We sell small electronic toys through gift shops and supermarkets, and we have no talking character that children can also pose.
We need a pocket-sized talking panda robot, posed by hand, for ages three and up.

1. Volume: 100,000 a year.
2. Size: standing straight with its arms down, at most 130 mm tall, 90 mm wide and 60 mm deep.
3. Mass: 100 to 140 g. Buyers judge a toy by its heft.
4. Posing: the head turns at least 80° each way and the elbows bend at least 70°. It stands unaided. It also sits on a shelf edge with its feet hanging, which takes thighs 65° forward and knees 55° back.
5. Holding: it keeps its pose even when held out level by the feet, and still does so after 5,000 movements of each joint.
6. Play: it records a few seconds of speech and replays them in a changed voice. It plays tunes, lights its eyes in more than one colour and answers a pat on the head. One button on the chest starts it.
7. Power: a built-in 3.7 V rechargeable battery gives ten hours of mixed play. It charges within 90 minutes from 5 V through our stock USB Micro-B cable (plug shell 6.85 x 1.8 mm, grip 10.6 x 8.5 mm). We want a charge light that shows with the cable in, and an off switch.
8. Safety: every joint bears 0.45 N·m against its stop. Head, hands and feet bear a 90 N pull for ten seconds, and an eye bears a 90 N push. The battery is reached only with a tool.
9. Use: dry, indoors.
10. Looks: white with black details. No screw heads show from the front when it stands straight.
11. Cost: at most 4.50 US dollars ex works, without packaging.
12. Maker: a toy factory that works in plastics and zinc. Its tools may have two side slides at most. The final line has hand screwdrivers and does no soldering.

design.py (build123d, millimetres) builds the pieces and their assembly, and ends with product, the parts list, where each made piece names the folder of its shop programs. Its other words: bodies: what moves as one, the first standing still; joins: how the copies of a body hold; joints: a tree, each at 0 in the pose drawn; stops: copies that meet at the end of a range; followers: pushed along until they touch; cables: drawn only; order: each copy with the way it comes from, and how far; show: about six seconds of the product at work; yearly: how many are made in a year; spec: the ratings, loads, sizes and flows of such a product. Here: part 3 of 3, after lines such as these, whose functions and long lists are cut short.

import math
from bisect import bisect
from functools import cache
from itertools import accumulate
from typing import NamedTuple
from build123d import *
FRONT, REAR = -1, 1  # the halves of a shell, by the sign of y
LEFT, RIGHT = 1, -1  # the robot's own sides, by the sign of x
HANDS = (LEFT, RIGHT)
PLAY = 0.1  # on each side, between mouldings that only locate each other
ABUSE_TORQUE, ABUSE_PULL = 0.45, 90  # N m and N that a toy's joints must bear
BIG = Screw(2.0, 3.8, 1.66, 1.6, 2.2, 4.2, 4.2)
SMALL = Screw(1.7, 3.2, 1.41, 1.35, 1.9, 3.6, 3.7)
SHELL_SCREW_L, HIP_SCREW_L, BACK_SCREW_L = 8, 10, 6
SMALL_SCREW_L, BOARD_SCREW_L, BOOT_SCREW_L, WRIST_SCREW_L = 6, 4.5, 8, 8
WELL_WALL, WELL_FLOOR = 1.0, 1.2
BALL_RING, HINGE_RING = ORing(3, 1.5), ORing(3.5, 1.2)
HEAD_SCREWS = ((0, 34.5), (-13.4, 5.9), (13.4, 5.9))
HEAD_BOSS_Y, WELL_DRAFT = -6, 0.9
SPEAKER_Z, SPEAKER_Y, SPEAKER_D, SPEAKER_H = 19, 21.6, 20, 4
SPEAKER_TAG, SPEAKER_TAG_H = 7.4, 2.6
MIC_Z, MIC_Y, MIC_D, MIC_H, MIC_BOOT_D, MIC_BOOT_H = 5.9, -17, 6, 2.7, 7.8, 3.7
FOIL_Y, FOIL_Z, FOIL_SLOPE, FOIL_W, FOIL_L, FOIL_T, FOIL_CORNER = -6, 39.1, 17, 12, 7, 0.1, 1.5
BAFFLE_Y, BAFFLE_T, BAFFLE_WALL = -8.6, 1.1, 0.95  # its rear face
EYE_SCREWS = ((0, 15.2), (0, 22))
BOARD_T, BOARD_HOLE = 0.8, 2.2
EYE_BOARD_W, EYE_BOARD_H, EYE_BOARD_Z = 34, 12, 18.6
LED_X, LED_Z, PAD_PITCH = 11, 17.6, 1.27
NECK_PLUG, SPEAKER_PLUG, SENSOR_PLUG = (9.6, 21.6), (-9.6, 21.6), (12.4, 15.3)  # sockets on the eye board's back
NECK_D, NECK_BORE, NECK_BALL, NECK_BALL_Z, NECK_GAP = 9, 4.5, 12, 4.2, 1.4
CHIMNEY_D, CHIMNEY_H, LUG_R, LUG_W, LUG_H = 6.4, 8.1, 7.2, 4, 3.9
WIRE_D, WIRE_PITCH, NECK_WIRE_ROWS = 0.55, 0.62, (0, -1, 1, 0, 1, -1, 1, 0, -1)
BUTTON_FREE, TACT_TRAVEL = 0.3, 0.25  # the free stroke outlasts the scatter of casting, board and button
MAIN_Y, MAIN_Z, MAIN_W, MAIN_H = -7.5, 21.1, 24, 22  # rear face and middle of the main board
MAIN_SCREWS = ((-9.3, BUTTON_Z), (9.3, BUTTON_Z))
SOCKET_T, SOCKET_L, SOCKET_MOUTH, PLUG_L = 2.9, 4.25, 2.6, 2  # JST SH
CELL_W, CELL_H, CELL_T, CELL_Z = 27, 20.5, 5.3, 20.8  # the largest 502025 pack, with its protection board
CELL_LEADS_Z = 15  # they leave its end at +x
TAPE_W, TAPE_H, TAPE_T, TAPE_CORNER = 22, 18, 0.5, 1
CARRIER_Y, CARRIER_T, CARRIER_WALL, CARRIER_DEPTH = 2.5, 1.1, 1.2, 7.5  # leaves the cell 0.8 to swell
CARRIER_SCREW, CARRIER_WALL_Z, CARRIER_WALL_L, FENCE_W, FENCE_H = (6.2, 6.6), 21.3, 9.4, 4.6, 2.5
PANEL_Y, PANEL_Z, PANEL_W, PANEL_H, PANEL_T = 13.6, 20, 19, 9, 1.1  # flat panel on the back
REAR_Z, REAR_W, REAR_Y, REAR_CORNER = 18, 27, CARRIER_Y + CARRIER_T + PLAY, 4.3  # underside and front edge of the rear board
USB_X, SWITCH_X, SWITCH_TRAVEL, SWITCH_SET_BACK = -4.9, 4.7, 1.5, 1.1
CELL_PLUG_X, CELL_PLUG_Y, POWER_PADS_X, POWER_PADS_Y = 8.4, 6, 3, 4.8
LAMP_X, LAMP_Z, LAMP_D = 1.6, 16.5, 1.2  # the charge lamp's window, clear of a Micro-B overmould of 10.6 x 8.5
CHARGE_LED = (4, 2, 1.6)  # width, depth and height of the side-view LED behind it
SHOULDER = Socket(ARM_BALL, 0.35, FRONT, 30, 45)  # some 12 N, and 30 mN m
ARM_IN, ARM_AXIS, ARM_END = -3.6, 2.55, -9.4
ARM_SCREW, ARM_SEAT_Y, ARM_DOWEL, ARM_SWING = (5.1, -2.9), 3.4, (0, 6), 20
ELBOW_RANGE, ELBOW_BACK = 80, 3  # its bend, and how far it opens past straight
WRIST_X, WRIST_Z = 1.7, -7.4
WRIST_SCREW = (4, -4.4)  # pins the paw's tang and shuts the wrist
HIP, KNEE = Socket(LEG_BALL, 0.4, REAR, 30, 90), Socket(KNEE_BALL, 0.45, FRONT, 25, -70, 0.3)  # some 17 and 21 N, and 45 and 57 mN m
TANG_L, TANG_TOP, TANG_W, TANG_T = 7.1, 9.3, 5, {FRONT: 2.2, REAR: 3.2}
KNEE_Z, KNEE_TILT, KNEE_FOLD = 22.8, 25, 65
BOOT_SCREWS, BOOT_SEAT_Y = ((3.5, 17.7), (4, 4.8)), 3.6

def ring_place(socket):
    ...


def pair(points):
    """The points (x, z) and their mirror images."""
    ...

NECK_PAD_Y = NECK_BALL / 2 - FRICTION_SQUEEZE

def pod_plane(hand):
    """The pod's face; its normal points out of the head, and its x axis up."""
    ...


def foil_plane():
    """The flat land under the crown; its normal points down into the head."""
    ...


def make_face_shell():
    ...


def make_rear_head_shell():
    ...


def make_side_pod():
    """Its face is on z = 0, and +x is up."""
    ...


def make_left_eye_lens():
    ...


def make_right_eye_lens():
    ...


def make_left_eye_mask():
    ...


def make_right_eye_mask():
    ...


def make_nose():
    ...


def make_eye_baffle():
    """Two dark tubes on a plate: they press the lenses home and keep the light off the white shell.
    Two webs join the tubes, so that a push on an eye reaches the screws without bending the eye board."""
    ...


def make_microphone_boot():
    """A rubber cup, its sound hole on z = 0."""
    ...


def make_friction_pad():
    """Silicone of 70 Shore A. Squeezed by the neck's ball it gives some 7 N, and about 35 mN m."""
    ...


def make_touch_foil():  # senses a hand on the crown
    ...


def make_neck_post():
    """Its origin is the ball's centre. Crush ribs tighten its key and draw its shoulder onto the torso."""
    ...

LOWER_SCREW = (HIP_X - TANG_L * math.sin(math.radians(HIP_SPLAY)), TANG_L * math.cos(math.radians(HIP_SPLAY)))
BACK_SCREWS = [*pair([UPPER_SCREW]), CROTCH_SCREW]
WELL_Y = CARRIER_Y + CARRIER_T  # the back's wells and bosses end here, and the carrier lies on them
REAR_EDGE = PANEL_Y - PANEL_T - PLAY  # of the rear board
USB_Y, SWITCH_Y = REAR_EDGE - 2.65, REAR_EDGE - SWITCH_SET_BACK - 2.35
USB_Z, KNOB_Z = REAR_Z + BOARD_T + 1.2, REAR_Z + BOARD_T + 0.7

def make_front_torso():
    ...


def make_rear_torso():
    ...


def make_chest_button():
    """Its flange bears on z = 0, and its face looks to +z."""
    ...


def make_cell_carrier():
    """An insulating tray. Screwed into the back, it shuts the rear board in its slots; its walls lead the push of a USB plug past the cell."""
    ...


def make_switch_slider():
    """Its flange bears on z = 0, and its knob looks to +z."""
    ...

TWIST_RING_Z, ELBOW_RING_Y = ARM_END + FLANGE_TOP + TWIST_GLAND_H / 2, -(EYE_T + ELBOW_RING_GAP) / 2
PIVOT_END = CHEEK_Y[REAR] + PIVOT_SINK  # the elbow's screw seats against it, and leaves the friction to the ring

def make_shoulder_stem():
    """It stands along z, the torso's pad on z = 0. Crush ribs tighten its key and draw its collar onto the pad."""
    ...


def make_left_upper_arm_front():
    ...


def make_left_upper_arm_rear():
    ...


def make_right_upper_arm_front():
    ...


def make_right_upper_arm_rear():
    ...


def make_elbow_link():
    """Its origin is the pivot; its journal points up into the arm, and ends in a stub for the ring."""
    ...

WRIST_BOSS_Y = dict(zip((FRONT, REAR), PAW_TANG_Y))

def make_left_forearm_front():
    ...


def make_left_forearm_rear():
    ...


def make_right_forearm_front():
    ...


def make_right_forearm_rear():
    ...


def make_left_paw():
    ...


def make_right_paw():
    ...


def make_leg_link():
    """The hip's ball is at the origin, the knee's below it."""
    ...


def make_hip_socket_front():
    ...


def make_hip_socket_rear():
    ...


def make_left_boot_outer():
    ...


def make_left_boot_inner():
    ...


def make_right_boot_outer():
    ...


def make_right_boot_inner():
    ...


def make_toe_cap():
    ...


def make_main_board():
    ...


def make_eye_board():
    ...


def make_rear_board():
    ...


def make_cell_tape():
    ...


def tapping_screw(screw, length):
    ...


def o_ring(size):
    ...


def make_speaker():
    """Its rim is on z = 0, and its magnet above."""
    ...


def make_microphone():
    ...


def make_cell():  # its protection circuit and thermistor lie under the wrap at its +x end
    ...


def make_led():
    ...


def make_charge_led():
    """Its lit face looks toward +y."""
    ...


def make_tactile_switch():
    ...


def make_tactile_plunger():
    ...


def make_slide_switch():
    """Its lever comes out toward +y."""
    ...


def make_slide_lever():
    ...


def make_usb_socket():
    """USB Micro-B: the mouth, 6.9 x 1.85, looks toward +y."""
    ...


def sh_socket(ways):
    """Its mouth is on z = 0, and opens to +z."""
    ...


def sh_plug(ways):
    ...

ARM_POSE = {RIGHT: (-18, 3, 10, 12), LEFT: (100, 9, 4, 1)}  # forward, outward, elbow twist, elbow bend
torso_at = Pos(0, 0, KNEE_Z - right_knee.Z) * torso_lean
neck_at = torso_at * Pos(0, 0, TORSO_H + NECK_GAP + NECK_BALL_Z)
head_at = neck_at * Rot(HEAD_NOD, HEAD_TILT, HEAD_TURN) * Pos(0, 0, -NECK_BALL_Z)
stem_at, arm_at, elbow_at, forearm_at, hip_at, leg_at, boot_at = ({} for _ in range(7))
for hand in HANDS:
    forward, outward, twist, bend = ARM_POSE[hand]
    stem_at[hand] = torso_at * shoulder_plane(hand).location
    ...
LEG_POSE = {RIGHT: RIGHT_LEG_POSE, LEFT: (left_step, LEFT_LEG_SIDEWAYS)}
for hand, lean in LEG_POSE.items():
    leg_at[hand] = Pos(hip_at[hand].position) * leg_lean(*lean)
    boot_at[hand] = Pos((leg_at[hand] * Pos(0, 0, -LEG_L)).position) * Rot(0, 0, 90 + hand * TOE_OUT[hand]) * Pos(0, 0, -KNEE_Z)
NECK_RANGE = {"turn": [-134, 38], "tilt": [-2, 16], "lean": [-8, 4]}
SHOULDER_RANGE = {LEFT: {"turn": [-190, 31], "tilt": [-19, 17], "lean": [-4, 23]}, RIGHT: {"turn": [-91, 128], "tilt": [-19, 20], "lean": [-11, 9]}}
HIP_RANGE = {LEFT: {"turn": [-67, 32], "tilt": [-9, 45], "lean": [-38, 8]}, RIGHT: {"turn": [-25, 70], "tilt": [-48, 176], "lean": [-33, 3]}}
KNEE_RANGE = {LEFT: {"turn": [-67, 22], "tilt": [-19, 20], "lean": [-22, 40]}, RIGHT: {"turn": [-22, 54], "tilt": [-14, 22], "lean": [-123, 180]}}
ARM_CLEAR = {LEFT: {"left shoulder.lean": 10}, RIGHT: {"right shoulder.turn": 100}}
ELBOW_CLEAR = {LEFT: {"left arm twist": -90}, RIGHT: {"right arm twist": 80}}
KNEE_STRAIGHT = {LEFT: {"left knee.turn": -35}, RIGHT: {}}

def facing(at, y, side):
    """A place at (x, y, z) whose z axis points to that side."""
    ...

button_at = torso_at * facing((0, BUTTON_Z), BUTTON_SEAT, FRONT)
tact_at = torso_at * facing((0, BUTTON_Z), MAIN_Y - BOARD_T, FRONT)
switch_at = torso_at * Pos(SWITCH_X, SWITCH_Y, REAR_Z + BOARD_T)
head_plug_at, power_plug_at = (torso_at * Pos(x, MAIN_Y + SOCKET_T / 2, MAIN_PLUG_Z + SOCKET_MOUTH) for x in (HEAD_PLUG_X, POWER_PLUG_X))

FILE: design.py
neck_plug_at, speaker_plug_at, sensor_plug_at = (head_at * facing(at, BAFFLE_Y + BOARD_T + SOCKET_L, REAR) for at in (NECK_PLUG, SPEAKER_PLUG, SENSOR_PLUG))
cell_plug_at = torso_at * Pos(CELL_PLUG_X, CELL_PLUG_Y, REAR_Z - SOCKET_L) * Rot(0, 180, 0)
charge_led_at = torso_at * Pos(LAMP_X, REAR_EDGE - SWITCH_SET_BACK - PLAY - CHARGE_LED[1] / 2, REAR_Z) * Rot(0, 180, 0)
speaker_at = head_at * facing((0, SPEAKER_Z), SPEAKER_Y, FRONT)
microphone_at = head_at * facing((0, MIC_Z), MIC_Y, REAR)
foil_at = head_at * foil_plane().location
INNER = {LEFT: REAR, RIGHT: FRONT}  # the side of each boot's parting that faces the other boot

if __name__ == "__main__":
    pod, stem, elbow_link, leg_link, toe_cap, led = make_side_pod(), make_shoulder_stem(), make_elbow_link(), make_leg_link(), make_toe_cap(), make_led()
    socket_front, socket_rear, tape = make_hip_socket_front(), make_hip_socket_rear(), make_cell_tape()
    ball_ring, hinge_ring = o_ring(BALL_RING), o_ring(HINGE_RING)
    shell_screw, hip_screw, back_screw = (tapping_screw(BIG, length) for length in (SHELL_SCREW_L, HIP_SCREW_L, BACK_SCREW_L))
    small_screw, board_screw, boot_screw, wrist_screw = (tapping_screw(SMALL, length) for length in (SMALL_SCREW_L, BOARD_SCREW_L, BOOT_SCREW_L, WRIST_SCREW_L))
    assembly = Compound(children=[
        torso_at * make_front_torso(),  # Front torso-1
        torso_at * make_rear_torso(),  # Rear torso-1
        torso_at * make_cell_carrier(),  # Cell carrier-1
        *[torso_at * facing((0, CELL_Z), y, FRONT) * tape for y in (CARRIER_Y, CARRIER_Y - TAPE_T - CELL_T)],  # Cell tape
        torso_at * facing((0, CELL_Z), CARRIER_Y - TAPE_T, FRONT) * make_cell(),  # Cell-1
        button_at * make_chest_button(),  # Chest button-1
        torso_at * facing((0, MAIN_Z), MAIN_Y, FRONT) * make_main_board(),  # Main board-1
        tact_at * make_tactile_switch(),  # Tactile switch-1
        tact_at * make_tactile_plunger(),  # Tactile plunger-1
        head_plug_at * sh_socket(9),  # Head socket-1
        head_plug_at * sh_plug(9),  # Head plug-1
        power_plug_at * sh_socket(2),  # Power socket-1
        power_plug_at * sh_plug(2),  # Power plug-1
        torso_at * Pos(0, 0, REAR_Z) * make_rear_board(),  # Rear board-1
        torso_at * Pos(USB_X, USB_Y, REAR_Z + BOARD_T) * make_usb_socket(),  # USB socket-1
        switch_at * make_slide_switch(),  # Slide switch-1
        switch_at * Pos(SWITCH_TRAVEL / 2, 0, 0) * make_slide_lever(),  # Slide lever-1
        torso_at * facing((SWITCH_X + SWITCH_TRAVEL / 2, KNOB_Z), PANEL_Y - PANEL_T - PLAY / 2, REAR) * make_switch_slider(),  # Switch slider-1
        cell_plug_at * sh_socket(3),  # Cell socket-1
        cell_plug_at * sh_plug(3),  # Cell plug-1
        charge_led_at * make_charge_led(),  # Charge LED-1
        neck_at * make_neck_post(),  # Neck post-1
        head_at * make_face_shell(),  # Face shell-1
        head_at * make_rear_head_shell(),  # Rear head shell-1
        *[head_at * pod_plane(hand).location * pod for hand in HANDS],  # Side pod
        head_at * make_left_eye_lens(),  # Left eye lens-1
        head_at * make_right_eye_lens(),  # Right eye lens-1
        head_at * make_left_eye_mask(),  # Left eye mask-1
        head_at * make_right_eye_mask(),  # Right eye mask-1
        head_at * make_nose(),  # Nose-1
        head_at * make_eye_baffle(),  # Eye baffle-1
        head_at * facing((0, EYE_BOARD_Z), BAFFLE_Y + BOARD_T, FRONT) * make_eye_board(),  # Eye board-1
        *[head_at * facing((hand * LED_X, LED_Z), BAFFLE_Y, FRONT) * led for hand in HANDS],  # Eye LED
        neck_plug_at * sh_socket(9),  # Neck socket-1
        neck_plug_at * sh_plug(9),  # Neck plug-1
        speaker_plug_at * sh_socket(2),  # Speaker socket-1
        speaker_plug_at * sh_plug(2),  # Speaker plug-1
        sensor_plug_at * sh_socket(3),  # Sensor socket-1
        sensor_plug_at * sh_plug(3),  # Sensor plug-1
        microphone_at * make_microphone_boot(),  # Microphone boot-1
        microphone_at * Pos(0, 0, MIC_BOOT_H - MIC_H) * make_microphone(),  # Microphone-1
        speaker_at * make_speaker(),  # Speaker-1
        foil_at * make_touch_foil(),  # Touch foil-1
        *[stem_at[hand] * stem for hand in HANDS],  # Shoulder stem
        arm_at[LEFT] * make_left_upper_arm_front(),  # Left upper arm front-1
        arm_at[LEFT] * make_left_upper_arm_rear(),  # Left upper arm rear-1
        arm_at[RIGHT] * make_right_upper_arm_front(),  # Right upper arm front-1
        arm_at[RIGHT] * make_right_upper_arm_rear(),  # Right upper arm rear-1
        *[elbow_at[hand] * elbow_link for hand in HANDS],  # Elbow link
        forearm_at[LEFT] * make_left_forearm_front(),  # Left forearm front-1
        forearm_at[LEFT] * make_left_forearm_rear(),  # Left forearm rear-1
        forearm_at[RIGHT] * make_right_forearm_front(),  # Right forearm front-1
        forearm_at[RIGHT] * make_right_forearm_rear(),  # Right forearm rear-1
        forearm_at[LEFT] * Pos(WRIST_X, 0, WRIST_Z) * make_left_paw(),  # Left paw-1
        forearm_at[RIGHT] * Pos(-WRIST_X, 0, WRIST_Z) * make_right_paw(),  # Right paw-1
        *[hip_at[hand] * socket_front for hand in HANDS],  # Hip socket front
        *[hip_at[hand] * socket_rear for hand in HANDS],  # Hip socket rear
        head_at * facing((0, NECK_BALL_Z), NECK_PAD_Y, REAR) * make_friction_pad(),  # Friction pad-1
        *[hip_at[hand] * ring_place(HIP) * ball_ring for hand in HANDS],  # Ball ring
        *[arm_at[hand] * ring_place(SHOULDER._replace(toward=90 - hand * (90 - SHOULDER.toward))) * ball_ring for hand in HANDS],  # Ball ring
        *[boot_at[hand] * Pos(0, 0, KNEE_Z) * ring_place(KNEE._replace(side=-INNER[hand])) * ball_ring for hand in HANDS],  # Ball ring
        *[arm_at[hand] * Pos(hand * ARM_AXIS, 0, TWIST_RING_Z) * hinge_ring for hand in HANDS],  # Hinge ring
        *[forearm_at[hand] * facing((0, 0), ELBOW_RING_Y, REAR) * hinge_ring for hand in HANDS],  # Hinge ring
        *[leg_at[hand] * leg_link for hand in HANDS],  # Leg link
        boot_at[LEFT] * make_left_boot_outer(),  # Left boot outer-1
        boot_at[LEFT] * make_left_boot_inner(),  # Left boot inner-1
        boot_at[RIGHT] * make_right_boot_outer(),  # Right boot outer-1
        boot_at[RIGHT] * make_right_boot_inner(),  # Right boot inner-1
        *[boot_at[hand] * toe_cap for hand in HANDS],  # Toe cap
        *[head_at * facing(at, HEAD_BOSS_Y + WELL_FLOOR, REAR) * shell_screw for at in HEAD_SCREWS],  # Shell screw
        *[arm_at[hand] * facing((hand * ARM_SCREW[0], ARM_SCREW[1]), ARM_SEAT_Y, REAR) * shell_screw for hand in HANDS],  # Shell screw
        *[torso_at * facing(at, WELL_Y + WELL_FLOOR, REAR) * back_screw for at in BACK_SCREWS],  # Back screw
        *[torso_at * facing(at, TANG_T[REAR], REAR) * hip_screw for at in pair([LOWER_SCREW])],  # Hip screw
        *[torso_at * facing(at, MAIN_Y, REAR) * board_screw for at in MAIN_SCREWS],  # Board screw
        *[torso_at * facing(at, CARRIER_Y, FRONT) * board_screw for at in pair([CARRIER_SCREW])],  # Board screw
        *[forearm_at[hand] * facing((hand * WRIST_SCREW[0], WRIST_SCREW[1]), WRIST_BOSS_Y[REAR] + WELL_FLOOR, REAR) * wrist_screw for hand in HANDS],  # Wrist screw
        *[forearm_at[hand] * facing((0, 0), PIVOT_END + WELL_FLOOR, REAR) * small_screw for hand in HANDS],  # Small screw
        *[head_at * facing(at, BAFFLE_Y + BOARD_T, REAR) * small_screw for at in EYE_SCREWS],  # Small screw
        *[boot_at[hand] * facing(at, INNER[hand] * BOOT_SEAT_Y, INNER[hand]) * boot_screw for hand in HANDS for at in BOOT_SCREWS],  # Boot screw
    ])


# ================================================================ the product
def spot(place, x=0.0, y=0.0, z=0.0):
    return [round(v, 3) for v in (place * Pos(x, y, z)).position]


def way(place, x, y, z):
    return [round(v, 5) for v in ((place * Pos(x, y, z)).position - place.position).normalized()]


def put(copies, place, direction, travel):
    return {"put": copies if isinstance(copies, list) else [copies], "from": way(place, *direction), "travel": travel}


def first(copy):
    return {"put": [copy]}


def group(name, *steps):
    return {"group": name, "steps": list(steps)}


def moulded(name, material="ABS", finish="white plastic"):
    return {name: {"folder": name.lower().replace(" ", "_"), "material": material, "finish": finish}}


def bought(name, grams, finish, material):
    return {"bought": name, "grams": grams, "finish": finish, "material": material}


def lead(colour, *route):
    """A 32 AWG lead through a route of (body, place, point, direction)."""
    return {"d": WIRE_D, "finish": f"{colour} plastic", "through": [[body, spot(place, *at), way(place, *to)] for body, place, at, to in route]}


def bundled(body, place, course, column, row=0):
    """The route of one lead in a bundle, whose course is a list of (point, direction, the way across it)."""
    return [(body, place, Plane(at, x_dir=side, z_dir=to).from_local_coords((column * WIRE_PITCH, row * WIRE_PITCH)), to) for at, to, side in course]


UP, DOWN, AHEAD, BEHIND, LEFTWARD, RIGHTWARD = (0, 0, 1), (0, 0, -1), (0, -1, 0), (0, 1, 0), (1, 0, 0), (-1, 0, 0)
NAME, COPY = {LEFT: "Left", RIGHT: "Right"}, {LEFT: 1, RIGHT: 2}
BLACK = "black plastic"
BUTTON_STROKE = BUTTON_FREE + TACT_TRAVEL
TACT, SLIDE = "tactile switch TL3342 12 V 50 mA", "slide switch PCM12 6 V 0.3 A"

pieces = {}
for name in ("Face shell", "Rear head shell", "Cell carrier", "Switch slider"):
    pieces |= moulded(name)
for name in ("Hip socket front", "Hip socket rear"):  # ABS would yield when a leg is wrenched against its stop
    pieces |= moulded(name, "PA6-GF30")
for name in ("Side pod", "Nose", "Eye baffle", "Toe cap"):
    pieces |= moulded(name, finish=BLACK)
for name in ("Shoulder stem", "Elbow link", "Leg link"):
    pieces |= moulded(name, "acetal (POM)", BLACK)
for name in ("Front torso", "Rear torso"):
    pieces |= moulded(name, "zinc", "white paint")
for name in NAME.values():
    for half in ("upper arm front", "upper arm rear", "forearm front", "forearm rear", "boot outer", "boot inner"):
        pieces |= moulded(f"{name} {half}")
    pieces |= moulded(f"{name} paw", finish=BLACK) | moulded(f"{name} eye mask", finish=BLACK)
    pieces |= moulded(f"{name} eye lens", "PC", "#19e68c plastic")
pieces |= moulded("Neck post", "acetal (POM)") | moulded("Chest button", finish="#e8120c plastic") | moulded("Microphone boot", "silicone", "black rubber")
pieces |= {
    "Main board": {"folder": "main_board", "material": "FR4", "finish": "green plastic"},
    "Rear board": {"folder": "rear_board", "material": "FR4", "finish": "green plastic"},
    "Eye board": {"folder": "eye_board", "material": "FR4", "finish": "white plastic"},
    "Touch foil": {"folder": "touch_foil", "material": "copper", "finish": "copper"},
    "Cell tape": {"folder": "cell_tape", "material": "foam", "finish": "grey rubber"},
    "Friction pad": {"folder": "friction_pad", "material": "silicone", "finish": "grey rubber"},
    "Cell": bought("lithium polymer cell 502025 3.7 V 200 mAh with protection circuit and NTC thermistor", 4.6, "aluminium", "aluminium"),
    "Speaker": bought("film speaker 20 x 4 mm 32 ohm 0.5 W", 2.4, "zinc steel", "steel"),
    "Microphone": bought("electret microphone 6 x 2.7 mm 2 V 0.5 mA", 0.2, "aluminium", "aluminium"),
    "Eye LED": bought("RGB LED PLCC-4 3528 3 V 20 mA", 0.03, "white plastic", "PA6"),
    "Charge LED": bought("red side-view LED 4020 2 V 20 mA", 0.02, "white plastic", "PA6"),
    "Tactile switch": bought(TACT, 0.08, "stainless steel", "steel"),
    "Tactile plunger": bought(TACT, 0.02, "brass", "brass"),
    "Slide switch": bought(SLIDE, 0.08, "stainless steel", "steel"),
    "Slide lever": bought(SLIDE, 0.01, BLACK, "PA6"),
    "USB socket": bought("USB Micro-B socket 5 V 1.8 A", 0.25, "nickel", "steel"),
    "Head socket": bought("JST SH socket SM09B-SRSS-TB 1 A", 0.16, "ivory plastic", "PA6"),
    "Head plug": bought("JST SH plug SHR-09V-S 1 A", 0.1, "white plastic", "PA6"),
    "Power socket": bought("JST SH socket SM02B-SRSS-TB 1 A", 0.06, "ivory plastic", "PA6"),
    "Power plug": bought("JST SH plug SHR-02V-S 1 A", 0.03, "white plastic", "PA6"),
    "Cell socket": bought("JST SH socket BM03B-SRSS-TB 1 A", 0.07, "ivory plastic", "PA6"),
    "Cell plug": bought("JST SH plug SHR-03V-S 1 A", 0.04, "white plastic", "PA6"),
    "Neck socket": bought("JST SH socket BM09B-SRSS-TB 1 A", 0.16, "ivory plastic", "PA6"),
    "Neck plug": bought("JST SH plug SHR-09V-S 1 A", 0.1, "white plastic", "PA6"),
    "Speaker socket": bought("JST SH socket BM02B-SRSS-TB 1 A", 0.06, "ivory plastic", "PA6"),
    "Speaker plug": bought("JST SH plug SHR-02V-S 1 A", 0.03, "white plastic", "PA6"),
    "Sensor socket": bought("JST SH socket BM03B-SRSS-TB 1 A", 0.07, "ivory plastic", "PA6"),
    "Sensor plug": bought("JST SH plug SHR-03V-S 1 A", 0.04, "white plastic", "PA6"),
    "Ball ring": {"bought": f"ORING {BALL_RING.bore}x{BALL_RING.cord}"},
    "Hinge ring": {"bought": f"ORING {HINGE_RING.bore}x{HINGE_RING.cord}"},
    "Back screw": {"bought": f"TAPPING 2x{BACK_SCREW_L}"},
    "Wrist screw": {"bought": f"TAPPING 1.7x{WRIST_SCREW_L}"},
    "Shell screw": {"bought": f"TAPPING 2x{SHELL_SCREW_L}"},
    "Hip screw": {"bought": f"TAPPING 2x{HIP_SCREW_L}"},
    "Small screw": {"bought": f"TAPPING 1.7x{SMALL_SCREW_L}"},
    "Board screw": {"bought": f"TAPPING 1.7x{BOARD_SCREW_L}"},
    "Boot screw": {"bought": f"TAPPING 1.7x{BOOT_SCREW_L}"},
}

bodies = {
    "torso": ["Front torso-1"],
    "head": ["Face shell-1", "Rear head shell-1", "Side pod-1", "Side pod-2", "Left eye lens-1", "Right eye lens-1", "Left eye mask-1", "Right eye mask-1",
             "Nose-1", "Eye baffle-1", "Eye board-1", "Eye LED-1", "Eye LED-2", "Microphone boot-1", "Microphone-1", "Speaker-1", "Touch foil-1", "Friction pad-1",
             "Neck socket-1", "Neck plug-1", "Speaker socket-1", "Speaker plug-1", "Sensor socket-1", "Sensor plug-1",
             "Shell screw-1", "Shell screw-2", "Shell screw-3", "Small screw-3", "Small screw-4"],
    "button": ["Chest button-1"],
    "plunger": ["Tactile plunger-1"],
    "slider": ["Switch slider-1", "Slide lever-1"],
}
joints = [
    {"name": "neck", "type": "ball", "on": "torso", "moves": "head", "at": spot(neck_at), "axis": way(head_at, *UP), "range": NECK_RANGE,
     "holds_by": ["Friction pad-1", "Neck post-1"]},
    {"name": "button", "type": "slide", "on": "torso", "moves": "button", "at": spot(button_at), "axis": way(torso_at, *BEHIND), "range": [0, BUTTON_STROKE],
     "holds_by": "hand"},  # the switch's dome brings it back, and it floats over its free stroke
    {"name": "plunger", "type": "slide", "on": "torso", "moves": "plunger", "at": spot(tact_at), "axis": way(torso_at, *BEHIND), "range": [0, TACT_TRAVEL]},
    {"name": "switch", "type": "slide", "on": "torso", "moves": "slider", "at": spot(switch_at), "axis": way(torso_at, 1, 0, 0), "range": [-SWITCH_TRAVEL, 0],
     "holds_by": ["Slide lever-1", "Slide switch-1"]},
]
stops = [
    {"joint": "button", "at": 0, "between": ["Chest button-1", "Front torso-1"]},
    {"joint": "button", "at": BUTTON_STROKE, "between": ["Chest button-1", "Tactile plunger-1"]},
    {"joint": "plunger", "at": TACT_TRAVEL, "between": ["Tactile plunger-1", "Tactile switch-1"]},
    {"joint": "switch", "at": 0, "between": ["Slide lever-1", "Slide switch-1"]},
    {"joint": "switch", "at": -SWITCH_TRAVEL, "between": ["Slide lever-1", "Slide switch-1"]},
]
limb_steps, hip_steps = [], []
for hand in HANDS:
    title, name, n, bend = NAME[hand], NAME[hand].lower(), COPY[hand], ARM_POSE[hand][3]
    arm_front, arm_rear, forearm_front, forearm_rear, paw_copy, outer_half, inner_half = (
        f"{title} {piece}-1" for piece in ("upper arm front", "upper arm rear", "forearm front", "forearm rear", "paw", "boot outer", "boot inner"))
    stem_copy, link, leg, boot_screws = f"Shoulder stem-{n}", f"Elbow link-{n}", f"Leg link-{n}", [f"Boot screw-{2 * n - 1}", f"Boot screw-{2 * n}"]
    hip_ring, shoulder_ring, knee_ring = (f"Ball ring-{n + k}" for k in (0, 2, 4))
    twist_ring, elbow_ring, arm_screw, forearm_screws = f"Hinge ring-{n}", f"Hinge ring-{n + 2}", f"Shell screw-{n + 3}", [f"Small screw-{n}", f"Wrist screw-{n}"]
    bodies |= {
        f"{name} upper arm": [arm_front, arm_rear, shoulder_ring, twist_ring, arm_screw],
        f"{name} elbow link": [link],
        f"{name} forearm": [forearm_front, forearm_rear, paw_copy, elbow_ring, *forearm_screws],
        f"{name} leg": [leg],
        f"{name} boot": [outer_half, inner_half, f"Toe cap-{n}", knee_ring, *boot_screws],
    }
    joints += [
        {"name": f"{name} shoulder", "type": "ball", "on": "torso", "moves": f"{name} upper arm", "at": spot(arm_at[hand]), "axis": way(arm_at[hand], -1, 0, 0),
         "range": SHOULDER_RANGE[hand], "holds_by": [shoulder_ring, stem_copy]},
        {"name": f"{name} arm twist", "type": "hinge", "on": f"{name} upper arm", "moves": f"{name} elbow link", "at": spot(elbow_at[hand]),
         "axis": way(elbow_at[hand], 0, 0, hand), "after": ARM_CLEAR[hand], "holds_by": [twist_ring, link]},
        {"name": f"{name} elbow", "type": "hinge", "on": f"{name} elbow link", "moves": f"{name} forearm", "at": spot(elbow_at[hand]),
         "axis": way(elbow_at[hand], 0, hand, 0), "range": [-ELBOW_BACK - bend, ELBOW_RANGE - bend], "after": ELBOW_CLEAR[hand],
         "holds_by": [elbow_ring, link]},
        {"name": f"{name} hip", "type": "ball", "on": "torso", "moves": f"{name} leg", "at": spot(hip_at[hand]), "axis": way(leg_at[hand], -1, 0, 0),
         "range": HIP_RANGE[hand], "after": KNEE_STRAIGHT[hand], "holds_by": [hip_ring, leg], "lifted": True},
        {"name": f"{name} knee", "type": "ball", "on": f"{name} leg", "moves": f"{name} boot", "at": spot(boot_at[hand], z=KNEE_Z),
         "axis": way(boot_at[hand], 0, -1, 0), "range": KNEE_RANGE[hand], "holds_by": [knee_ring, leg], "lifted": True},
    ]
    inward, step = (0, INNER[hand], 0), round(LEG_POSE[hand][0])
    swung = {"at": spot(hip_at[hand]), "axis": way(hip_at[hand], 1, 0, 0), "angle": step}  # the leg goes in hanging straight
    limb_steps += [
        group(f"{name} elbow link", first(link), put(twist_ring, elbow_at[hand], UP, 5)),
        group(f"{name} forearm", first(forearm_front), put(elbow_ring, forearm_at[hand], BEHIND, 10)),
        group(f"{name} arm", first(arm_front), put(shoulder_ring, arm_at[hand], BEHIND, 15), put(stem_copy, arm_at[hand], BEHIND, 15),
              put(f"@{name} elbow link", arm_at[hand], BEHIND, 15), put(arm_rear, arm_at[hand], BEHIND, 15), put(arm_screw, arm_at[hand], BEHIND, 15),
              put(f"@{name} forearm", forearm_at[hand], AHEAD, 20), put(paw_copy, forearm_at[hand], BEHIND, 20),
              put(forearm_rear, forearm_at[hand], BEHIND, 20), put(forearm_screws, forearm_at[hand], BEHIND, 18)),
        group(f"{name} leg", first(outer_half), put([f"Toe cap-{n}", knee_ring], boot_at[hand], inward, 20), put(leg, boot_at[hand], inward, 20),
              put(inner_half, boot_at[hand], inward, 20), put(boot_screws, boot_at[hand], inward, 16)),
        group(f"{name} hip socket", first(f"Hip socket rear-{n}"), put(hip_ring, hip_at[hand], AHEAD, 10)),
        group(f"{name} eye", first(f"{title} eye lens-1"), put(f"{title} eye mask-1", head_at, AHEAD, 10)),
    ]
    hip_steps += [put(f"Hip socket front-{n}", torso_at, BEHIND, 14), put(f"@{name} leg", torso_at, BEHIND, 40) | {"turn": swung},
                  put(f"@{name} hip socket", torso_at, BEHIND, 14), put(f"Hip screw-{n}", torso_at, BEHIND, 16)]


def plugged(copy):
    """A plug is brought in from the open back and pushed down into its socket on the main board."""
    return {"put": [copy], "path": [[3.5 * v for v in way(torso_at, *UP)], [12 * v for v in way(torso_at, *BEHIND)]]}


# Speaker, microphone, foil and cell come with their leads and plugs. The neck's nine leads are threaded through the post with their
# crimped contacts, which are then clicked into the second plug. The speaker's and the power plug go in with the shell laid beside its mate.
order = [
    *limb_steps,
    group("eye board", first("Eye board-1"), put(["Eye LED-1", "Eye LED-2"], head_at, AHEAD, 6),
          put(["Neck socket-1", "Speaker socket-1", "Sensor socket-1"], head_at, BEHIND, 6)),
    group("microphone", first("Microphone boot-1"), put("Microphone-1", head_at, BEHIND, 6)),
    group("rear of head", first("Rear head shell-1"), put("Speaker-1", head_at, AHEAD, 35), put("Friction pad-1", head_at, AHEAD, 16)),
    group("head", first("Face shell-1"), put("Nose-1", head_at, AHEAD, 8), put("Touch foil-1", head_at, BEHIND, 14),
          put(["@left eye", "@right eye"], head_at, BEHIND, 26), put("@microphone", head_at, BEHIND, 22), put("Eye baffle-1", head_at, BEHIND, 24),
          put("@eye board", head_at, BEHIND, 14), put(["Small screw-3", "Small screw-4"], head_at, BEHIND, 16),
          put(["Neck post-1", "Side pod-1", "Side pod-2"], head_at, BEHIND, 14), put(["Sensor plug-1", "Neck plug-1", "Speaker plug-1"], head_at, BEHIND, 10),
          put("@rear of head", head_at, BEHIND, 16), put(["Shell screw-1", "Shell screw-2", "Shell screw-3"], head_at, BEHIND, 38)),
    group("main board", first("Main board-1"), put(["Tactile switch-1", "Tactile plunger-1"], torso_at, AHEAD, 6),
          put(["Head socket-1", "Power socket-1"], torso_at, BEHIND, 6)),
    group("rear board", first("Rear board-1"), put("USB socket-1", torso_at, UP, 6), put(["Slide switch-1", "Slide lever-1"], torso_at, UP, 6),
          put(["Cell socket-1", "Charge LED-1"], torso_at, DOWN, 6), put("Cell plug-1", torso_at, DOWN, 6)),
    group("cell", first("Cell carrier-1"), put("Cell tape-1", torso_at, AHEAD, 8), put("Cell-1", torso_at, AHEAD, 10), put("Cell tape-2", torso_at, AHEAD, 4)),
    group("back", first("Rear torso-1"), put("Switch slider-1", torso_at, AHEAD, 20), put("@rear board", torso_at, AHEAD, 18), put("@cell", torso_at, AHEAD, 12),
          put(["Board screw-3", "Board screw-4"], torso_at, AHEAD, 12)),
    first("Front torso-1"),
    put("Chest button-1", torso_at, BEHIND, 20),
    put("@main board", torso_at, BEHIND, 14),
    put(["Board screw-1", "Board screw-2"], torso_at, BEHIND, 16),
    *hip_steps,
    put("@head", torso_at, BEHIND, 45),
    plugged("Head plug-1"),
    put("@left arm", torso_at, BEHIND, 50),
    put("@right arm", torso_at, BEHIND, 30),
    plugged("Power plug-1"),
    put("@back", torso_at, BEHIND, 30),
    put(["Back screw-1", "Back screw-2", "Back screw-3"], torso_at, BEHIND, 22),
]

# Supply rails. There are no motors, brakes or encoders.
#   USB, 5 V, 0.21 A: from the USB socket to the charger and the charge LED (5 mA) on the rear board.
#   Cell, 3.7 V (4.2 when full), 0.2 A in and 0.19 A out at most: three leads (plus, minus, thermistor) to the cell socket.
#   Switched, 3.7 V, 0.19 A at most: from the 0.3 A slide switch by two leads to the main board. Of this the amplifier's bridge draws
#     4.2 V / 32 ohm = 0.13 A at the peak of a sine of 0.28 W, the eyes 45 mA, and the logic 15 mA.
#   Logic, 3.0 V, 15 mA while awake: from the main board's regulator to controller and flash memory, and to the microphone's bias.
# Nine leads run from the head socket through the neck to the eye board, which hands them on to the sensor and speaker sockets: 1 and 2 the microphone
# (0.3 mA, to the controller's amplifier), 3 the foil (touch input), 4 and 5 the speaker, 6 to 9 the eyes (red, green, blue, and the common anode).
# A bead of hot-melt relieves each soldered end, and is not drawn
CHEST_BOW = [((-4, -4.9, 25), UP, LEFTWARD), ((0, -4.9, 30.6), UP, LEFTWARD)]
NECK_LOOP = [((-1, 4, 20.5), (0, 1, 1), LEFTWARD), ((3, 9.5, 23), LEFTWARD, AHEAD)]
SPEAKER_LOOP = [((-12, 6, 25), UP, LEFTWARD), ((-6, 12, 28.5), LEFTWARD, AHEAD), ((7, 14.5, 28), LEFTWARD, AHEAD), ((13, 14, 20), DOWN, AHEAD),
                ((7, 11.5, 13.5), RIGHTWARD, AHEAD)]
MICROPHONE_LOOP = [((0, -8.6, 9), (0, 1, 1), LEFTWARD), ((1.5, -5.2, 14.4), (1, 0, 2), BEHIND), ((6.4, -1, 17.4), (1, 2, 0), UP), ((10, 4.6, 16.4), LEFTWARD, UP)]
CELL_LOOP = [((15.8, 1.8, CELL_LEADS_Z), BEHIND, UP), ((13, 8, CELL_LEADS_Z), (-1, 1, 0), UP)]
POWER_LOOP = [((-1.5, 7.5, 10.6), RIGHTWARD, BEHIND), ((-11, 7, CELL_LEADS_Z), RIGHTWARD, BEHIND), ((-15.9, -2.6, CELL_LEADS_Z), AHEAD, RIGHTWARD),
              ((-14.1, -5.1, 15.5), (2, -1, 1), AHEAD), ((-12.5, -5.6, 18.4), UP, AHEAD), ((-10.2, -5.7, 20.7), LEFTWARD, AHEAD)]
cables = [lead("yellow", ("head", foil_at, (FOIL_W / 2 - 1.2, 0, FOIL_T), UP), ("head", head_at, (16.5, 8, 24), (0, 1, -4)), ("head", head_at, (14, 6, 16.5), (-1, -3, -2)),
               ("head", sensor_plug_at, (-1, 0, PLUG_L), DOWN))]
for pin, colour in enumerate(("black", "white", "yellow", "grey", "purple", "red", "green", "blue", "orange")):
    column, row = pin // 3 - 1, NECK_WIRE_ROWS[pin]
    bore = [((0, 0, z), UP, LEFTWARD) for z in (-NECK_BALL_Z - NECK_GAP - 2.4, CHIMNEY_H)]
    cables.append(lead(colour, ("torso", head_plug_at, (pin - 4, 0, PLUG_L), UP), *bundled("torso", torso_at, CHEST_BOW, column, row),
                       *bundled("torso", neck_at, bore, column, row), *bundled("head", head_at, NECK_LOOP, column, row), ("head", neck_plug_at, (4 - pin, 0, PLUG_L), DOWN)))
for x, colour in ((-0.5, "purple"), (0.5, "grey")):
    cables.append(lead(colour, ("head", speaker_plug_at, (x, 0, PLUG_L), UP), *bundled("head", head_at, SPEAKER_LOOP, 2 * x),
                       ("head", speaker_at, (-3 * x, -SPEAKER_TAG, SPEAKER_TAG_H), DOWN)))
for x, colour in ((-0.5, "black"), (0.5, "white")):
    cables.append(lead(colour, ("head", microphone_at, (2 * x, 0, MIC_BOOT_H), UP), *bundled("head", head_at, MICROPHONE_LOOP, x),
                       ("head", sensor_plug_at, (0.5 - x, 0, PLUG_L), DOWN)))
for x, colour in ((-1, "red"), (0, "black"), (1, "white")):
    cables.append(lead(colour, ("torso", torso_at, (CELL_W / 2, CARRIER_Y - TAPE_T - CELL_T / 2, CELL_LEADS_Z - x * WIRE_PITCH), LEFTWARD),
                       *bundled("torso", torso_at, CELL_LOOP, -x), ("torso", torso_at, (CELL_PLUG_X + x, CELL_PLUG_Y + 4.2, 11.6), DOWN),
                       ("torso", torso_at, (CELL_PLUG_X + x, CELL_PLUG_Y + 2.1, 9.5), AHEAD), ("torso", cell_plug_at, (-x, 0, PLUG_L), DOWN)))
for x, colour in ((0.5, "red"), (-0.5, "black")):
    cables.append(lead(colour, ("torso", torso_at, (POWER_PADS_X + x * PAD_PITCH, POWER_PADS_Y, REAR_Z), DOWN), *bundled("torso", torso_at, POWER_LOOP, x),
                       ("torso", power_plug_at, (-x, 0, PLUG_L), DOWN)))

wave = {"neck.turn": -37, "neck.tilt": 6, "left shoulder.turn": -70, "left shoulder.tilt": -8, "right shoulder.turn": 60, "right shoulder.lean": -6}
elbows = {"right arm twist": 80, "right elbow": 55, "left arm twist": 80, "left elbow": 60}
left_kick = {"left hip.turn": 30, "left knee.turn": -25}
right_kick = {"right hip.turn": 55, "right knee.turn": 20, "right knee.lean": -30}
show = [
    {"move": {"button": BUTTON_STROKE}, "seconds": 0.3},
    {"move": {"button": 0}, "light": True, "seconds": 0.3},
    {"move": wave, "seconds": 1},
    {"move": elbows, "seconds": 0.8},
    {"move": left_kick | {"neck.turn": -95, "left shoulder.turn": -105, "right shoulder.turn": 20}, "seconds": 0.9},
    {"move": dict.fromkeys(left_kick, 0) | {"neck.turn": -37, "right shoulder.turn": 60}, "seconds": 0.7},
    {"move": right_kick | {"neck.turn": 0, "left shoulder.turn": -60}, "seconds": 0.9},
    {"move": dict.fromkeys(wave | elbows | right_kick, 0), "seconds": 1.2},
]

# A child wrenches a joint against its stop, or pulls for ten seconds at head, paw or boot; one of each kind is listed
abuse = [{"joint": joint, "newton_metres": ABUSE_TORQUE}
         for joint in ("neck.turn", "right shoulder.lean", "right elbow", "left hip.turn", "right knee.turn")]
abuse += [{"on": copy, "newtons": ABUSE_PULL, "way": way(place, *direction)}
          for copy, place, direction in (("Face shell-1", head_at, UP), ("Right paw-1", forearm_at[RIGHT], DOWN), ("Right boot outer-1", leg_at[RIGHT], DOWN))]

product = {
    "name": "Talking panda robot",
    "yearly": 100000,
    "pieces": pieces,
    "bodies": bodies,
    "joins": [
        # Tapes and foil are self-adhesive
        ["Cell tape-1", "Cell carrier-1", "glue"], ["Cell-1", "Cell tape-1", "glue"], ["Cell tape-2", "Cell-1", "glue"], ["Touch foil-1", "Face shell-1", "glue"],
        ["Nose-1", "Face shell-1", "glue"], ["Friction pad-1", "Rear head shell-1", "press"],
        ["Speaker-1", "Rear head shell-1", "glue"], ["Left eye mask-1", "Left eye lens-1", "glue"], ["Right eye mask-1", "Right eye lens-1", "glue"],
        ["Microphone boot-1", "Face shell-1", "press"], ["Microphone-1", "Microphone boot-1", "press"],
        *([f"{kind} plug-1", f"{kind} socket-1", "press"] for kind in ("Head", "Power", "Cell", "Neck", "Speaker", "Sensor")),  # their friction lock, undone by hand
        *([part, "Main board-1", "solder"] for part in ("Tactile switch-1", "Head socket-1", "Power socket-1")),
        *([part, "Rear board-1", "solder"] for part in ("USB socket-1", "Slide switch-1", "Cell socket-1", "Charge LED-1")),
        *([part, "Eye board-1", "solder"] for part in ("Eye LED-1", "Eye LED-2", "Neck socket-1", "Speaker socket-1", "Sensor socket-1")),
    ],
    "joints": joints,
    "stops": stops,
    "followers": [{"joint": "plunger", "between": ["Tactile plunger-1", "Chest button-1"], "toward": -1}],  # the switch's dome pushes it out
    "cables": cables,
    "order": order,
    "show": show,
    "spec": {"grams": 120, "size": [None, None, 118], "volts": 3.7, "run_hours": 10, "loads": abuse},
}
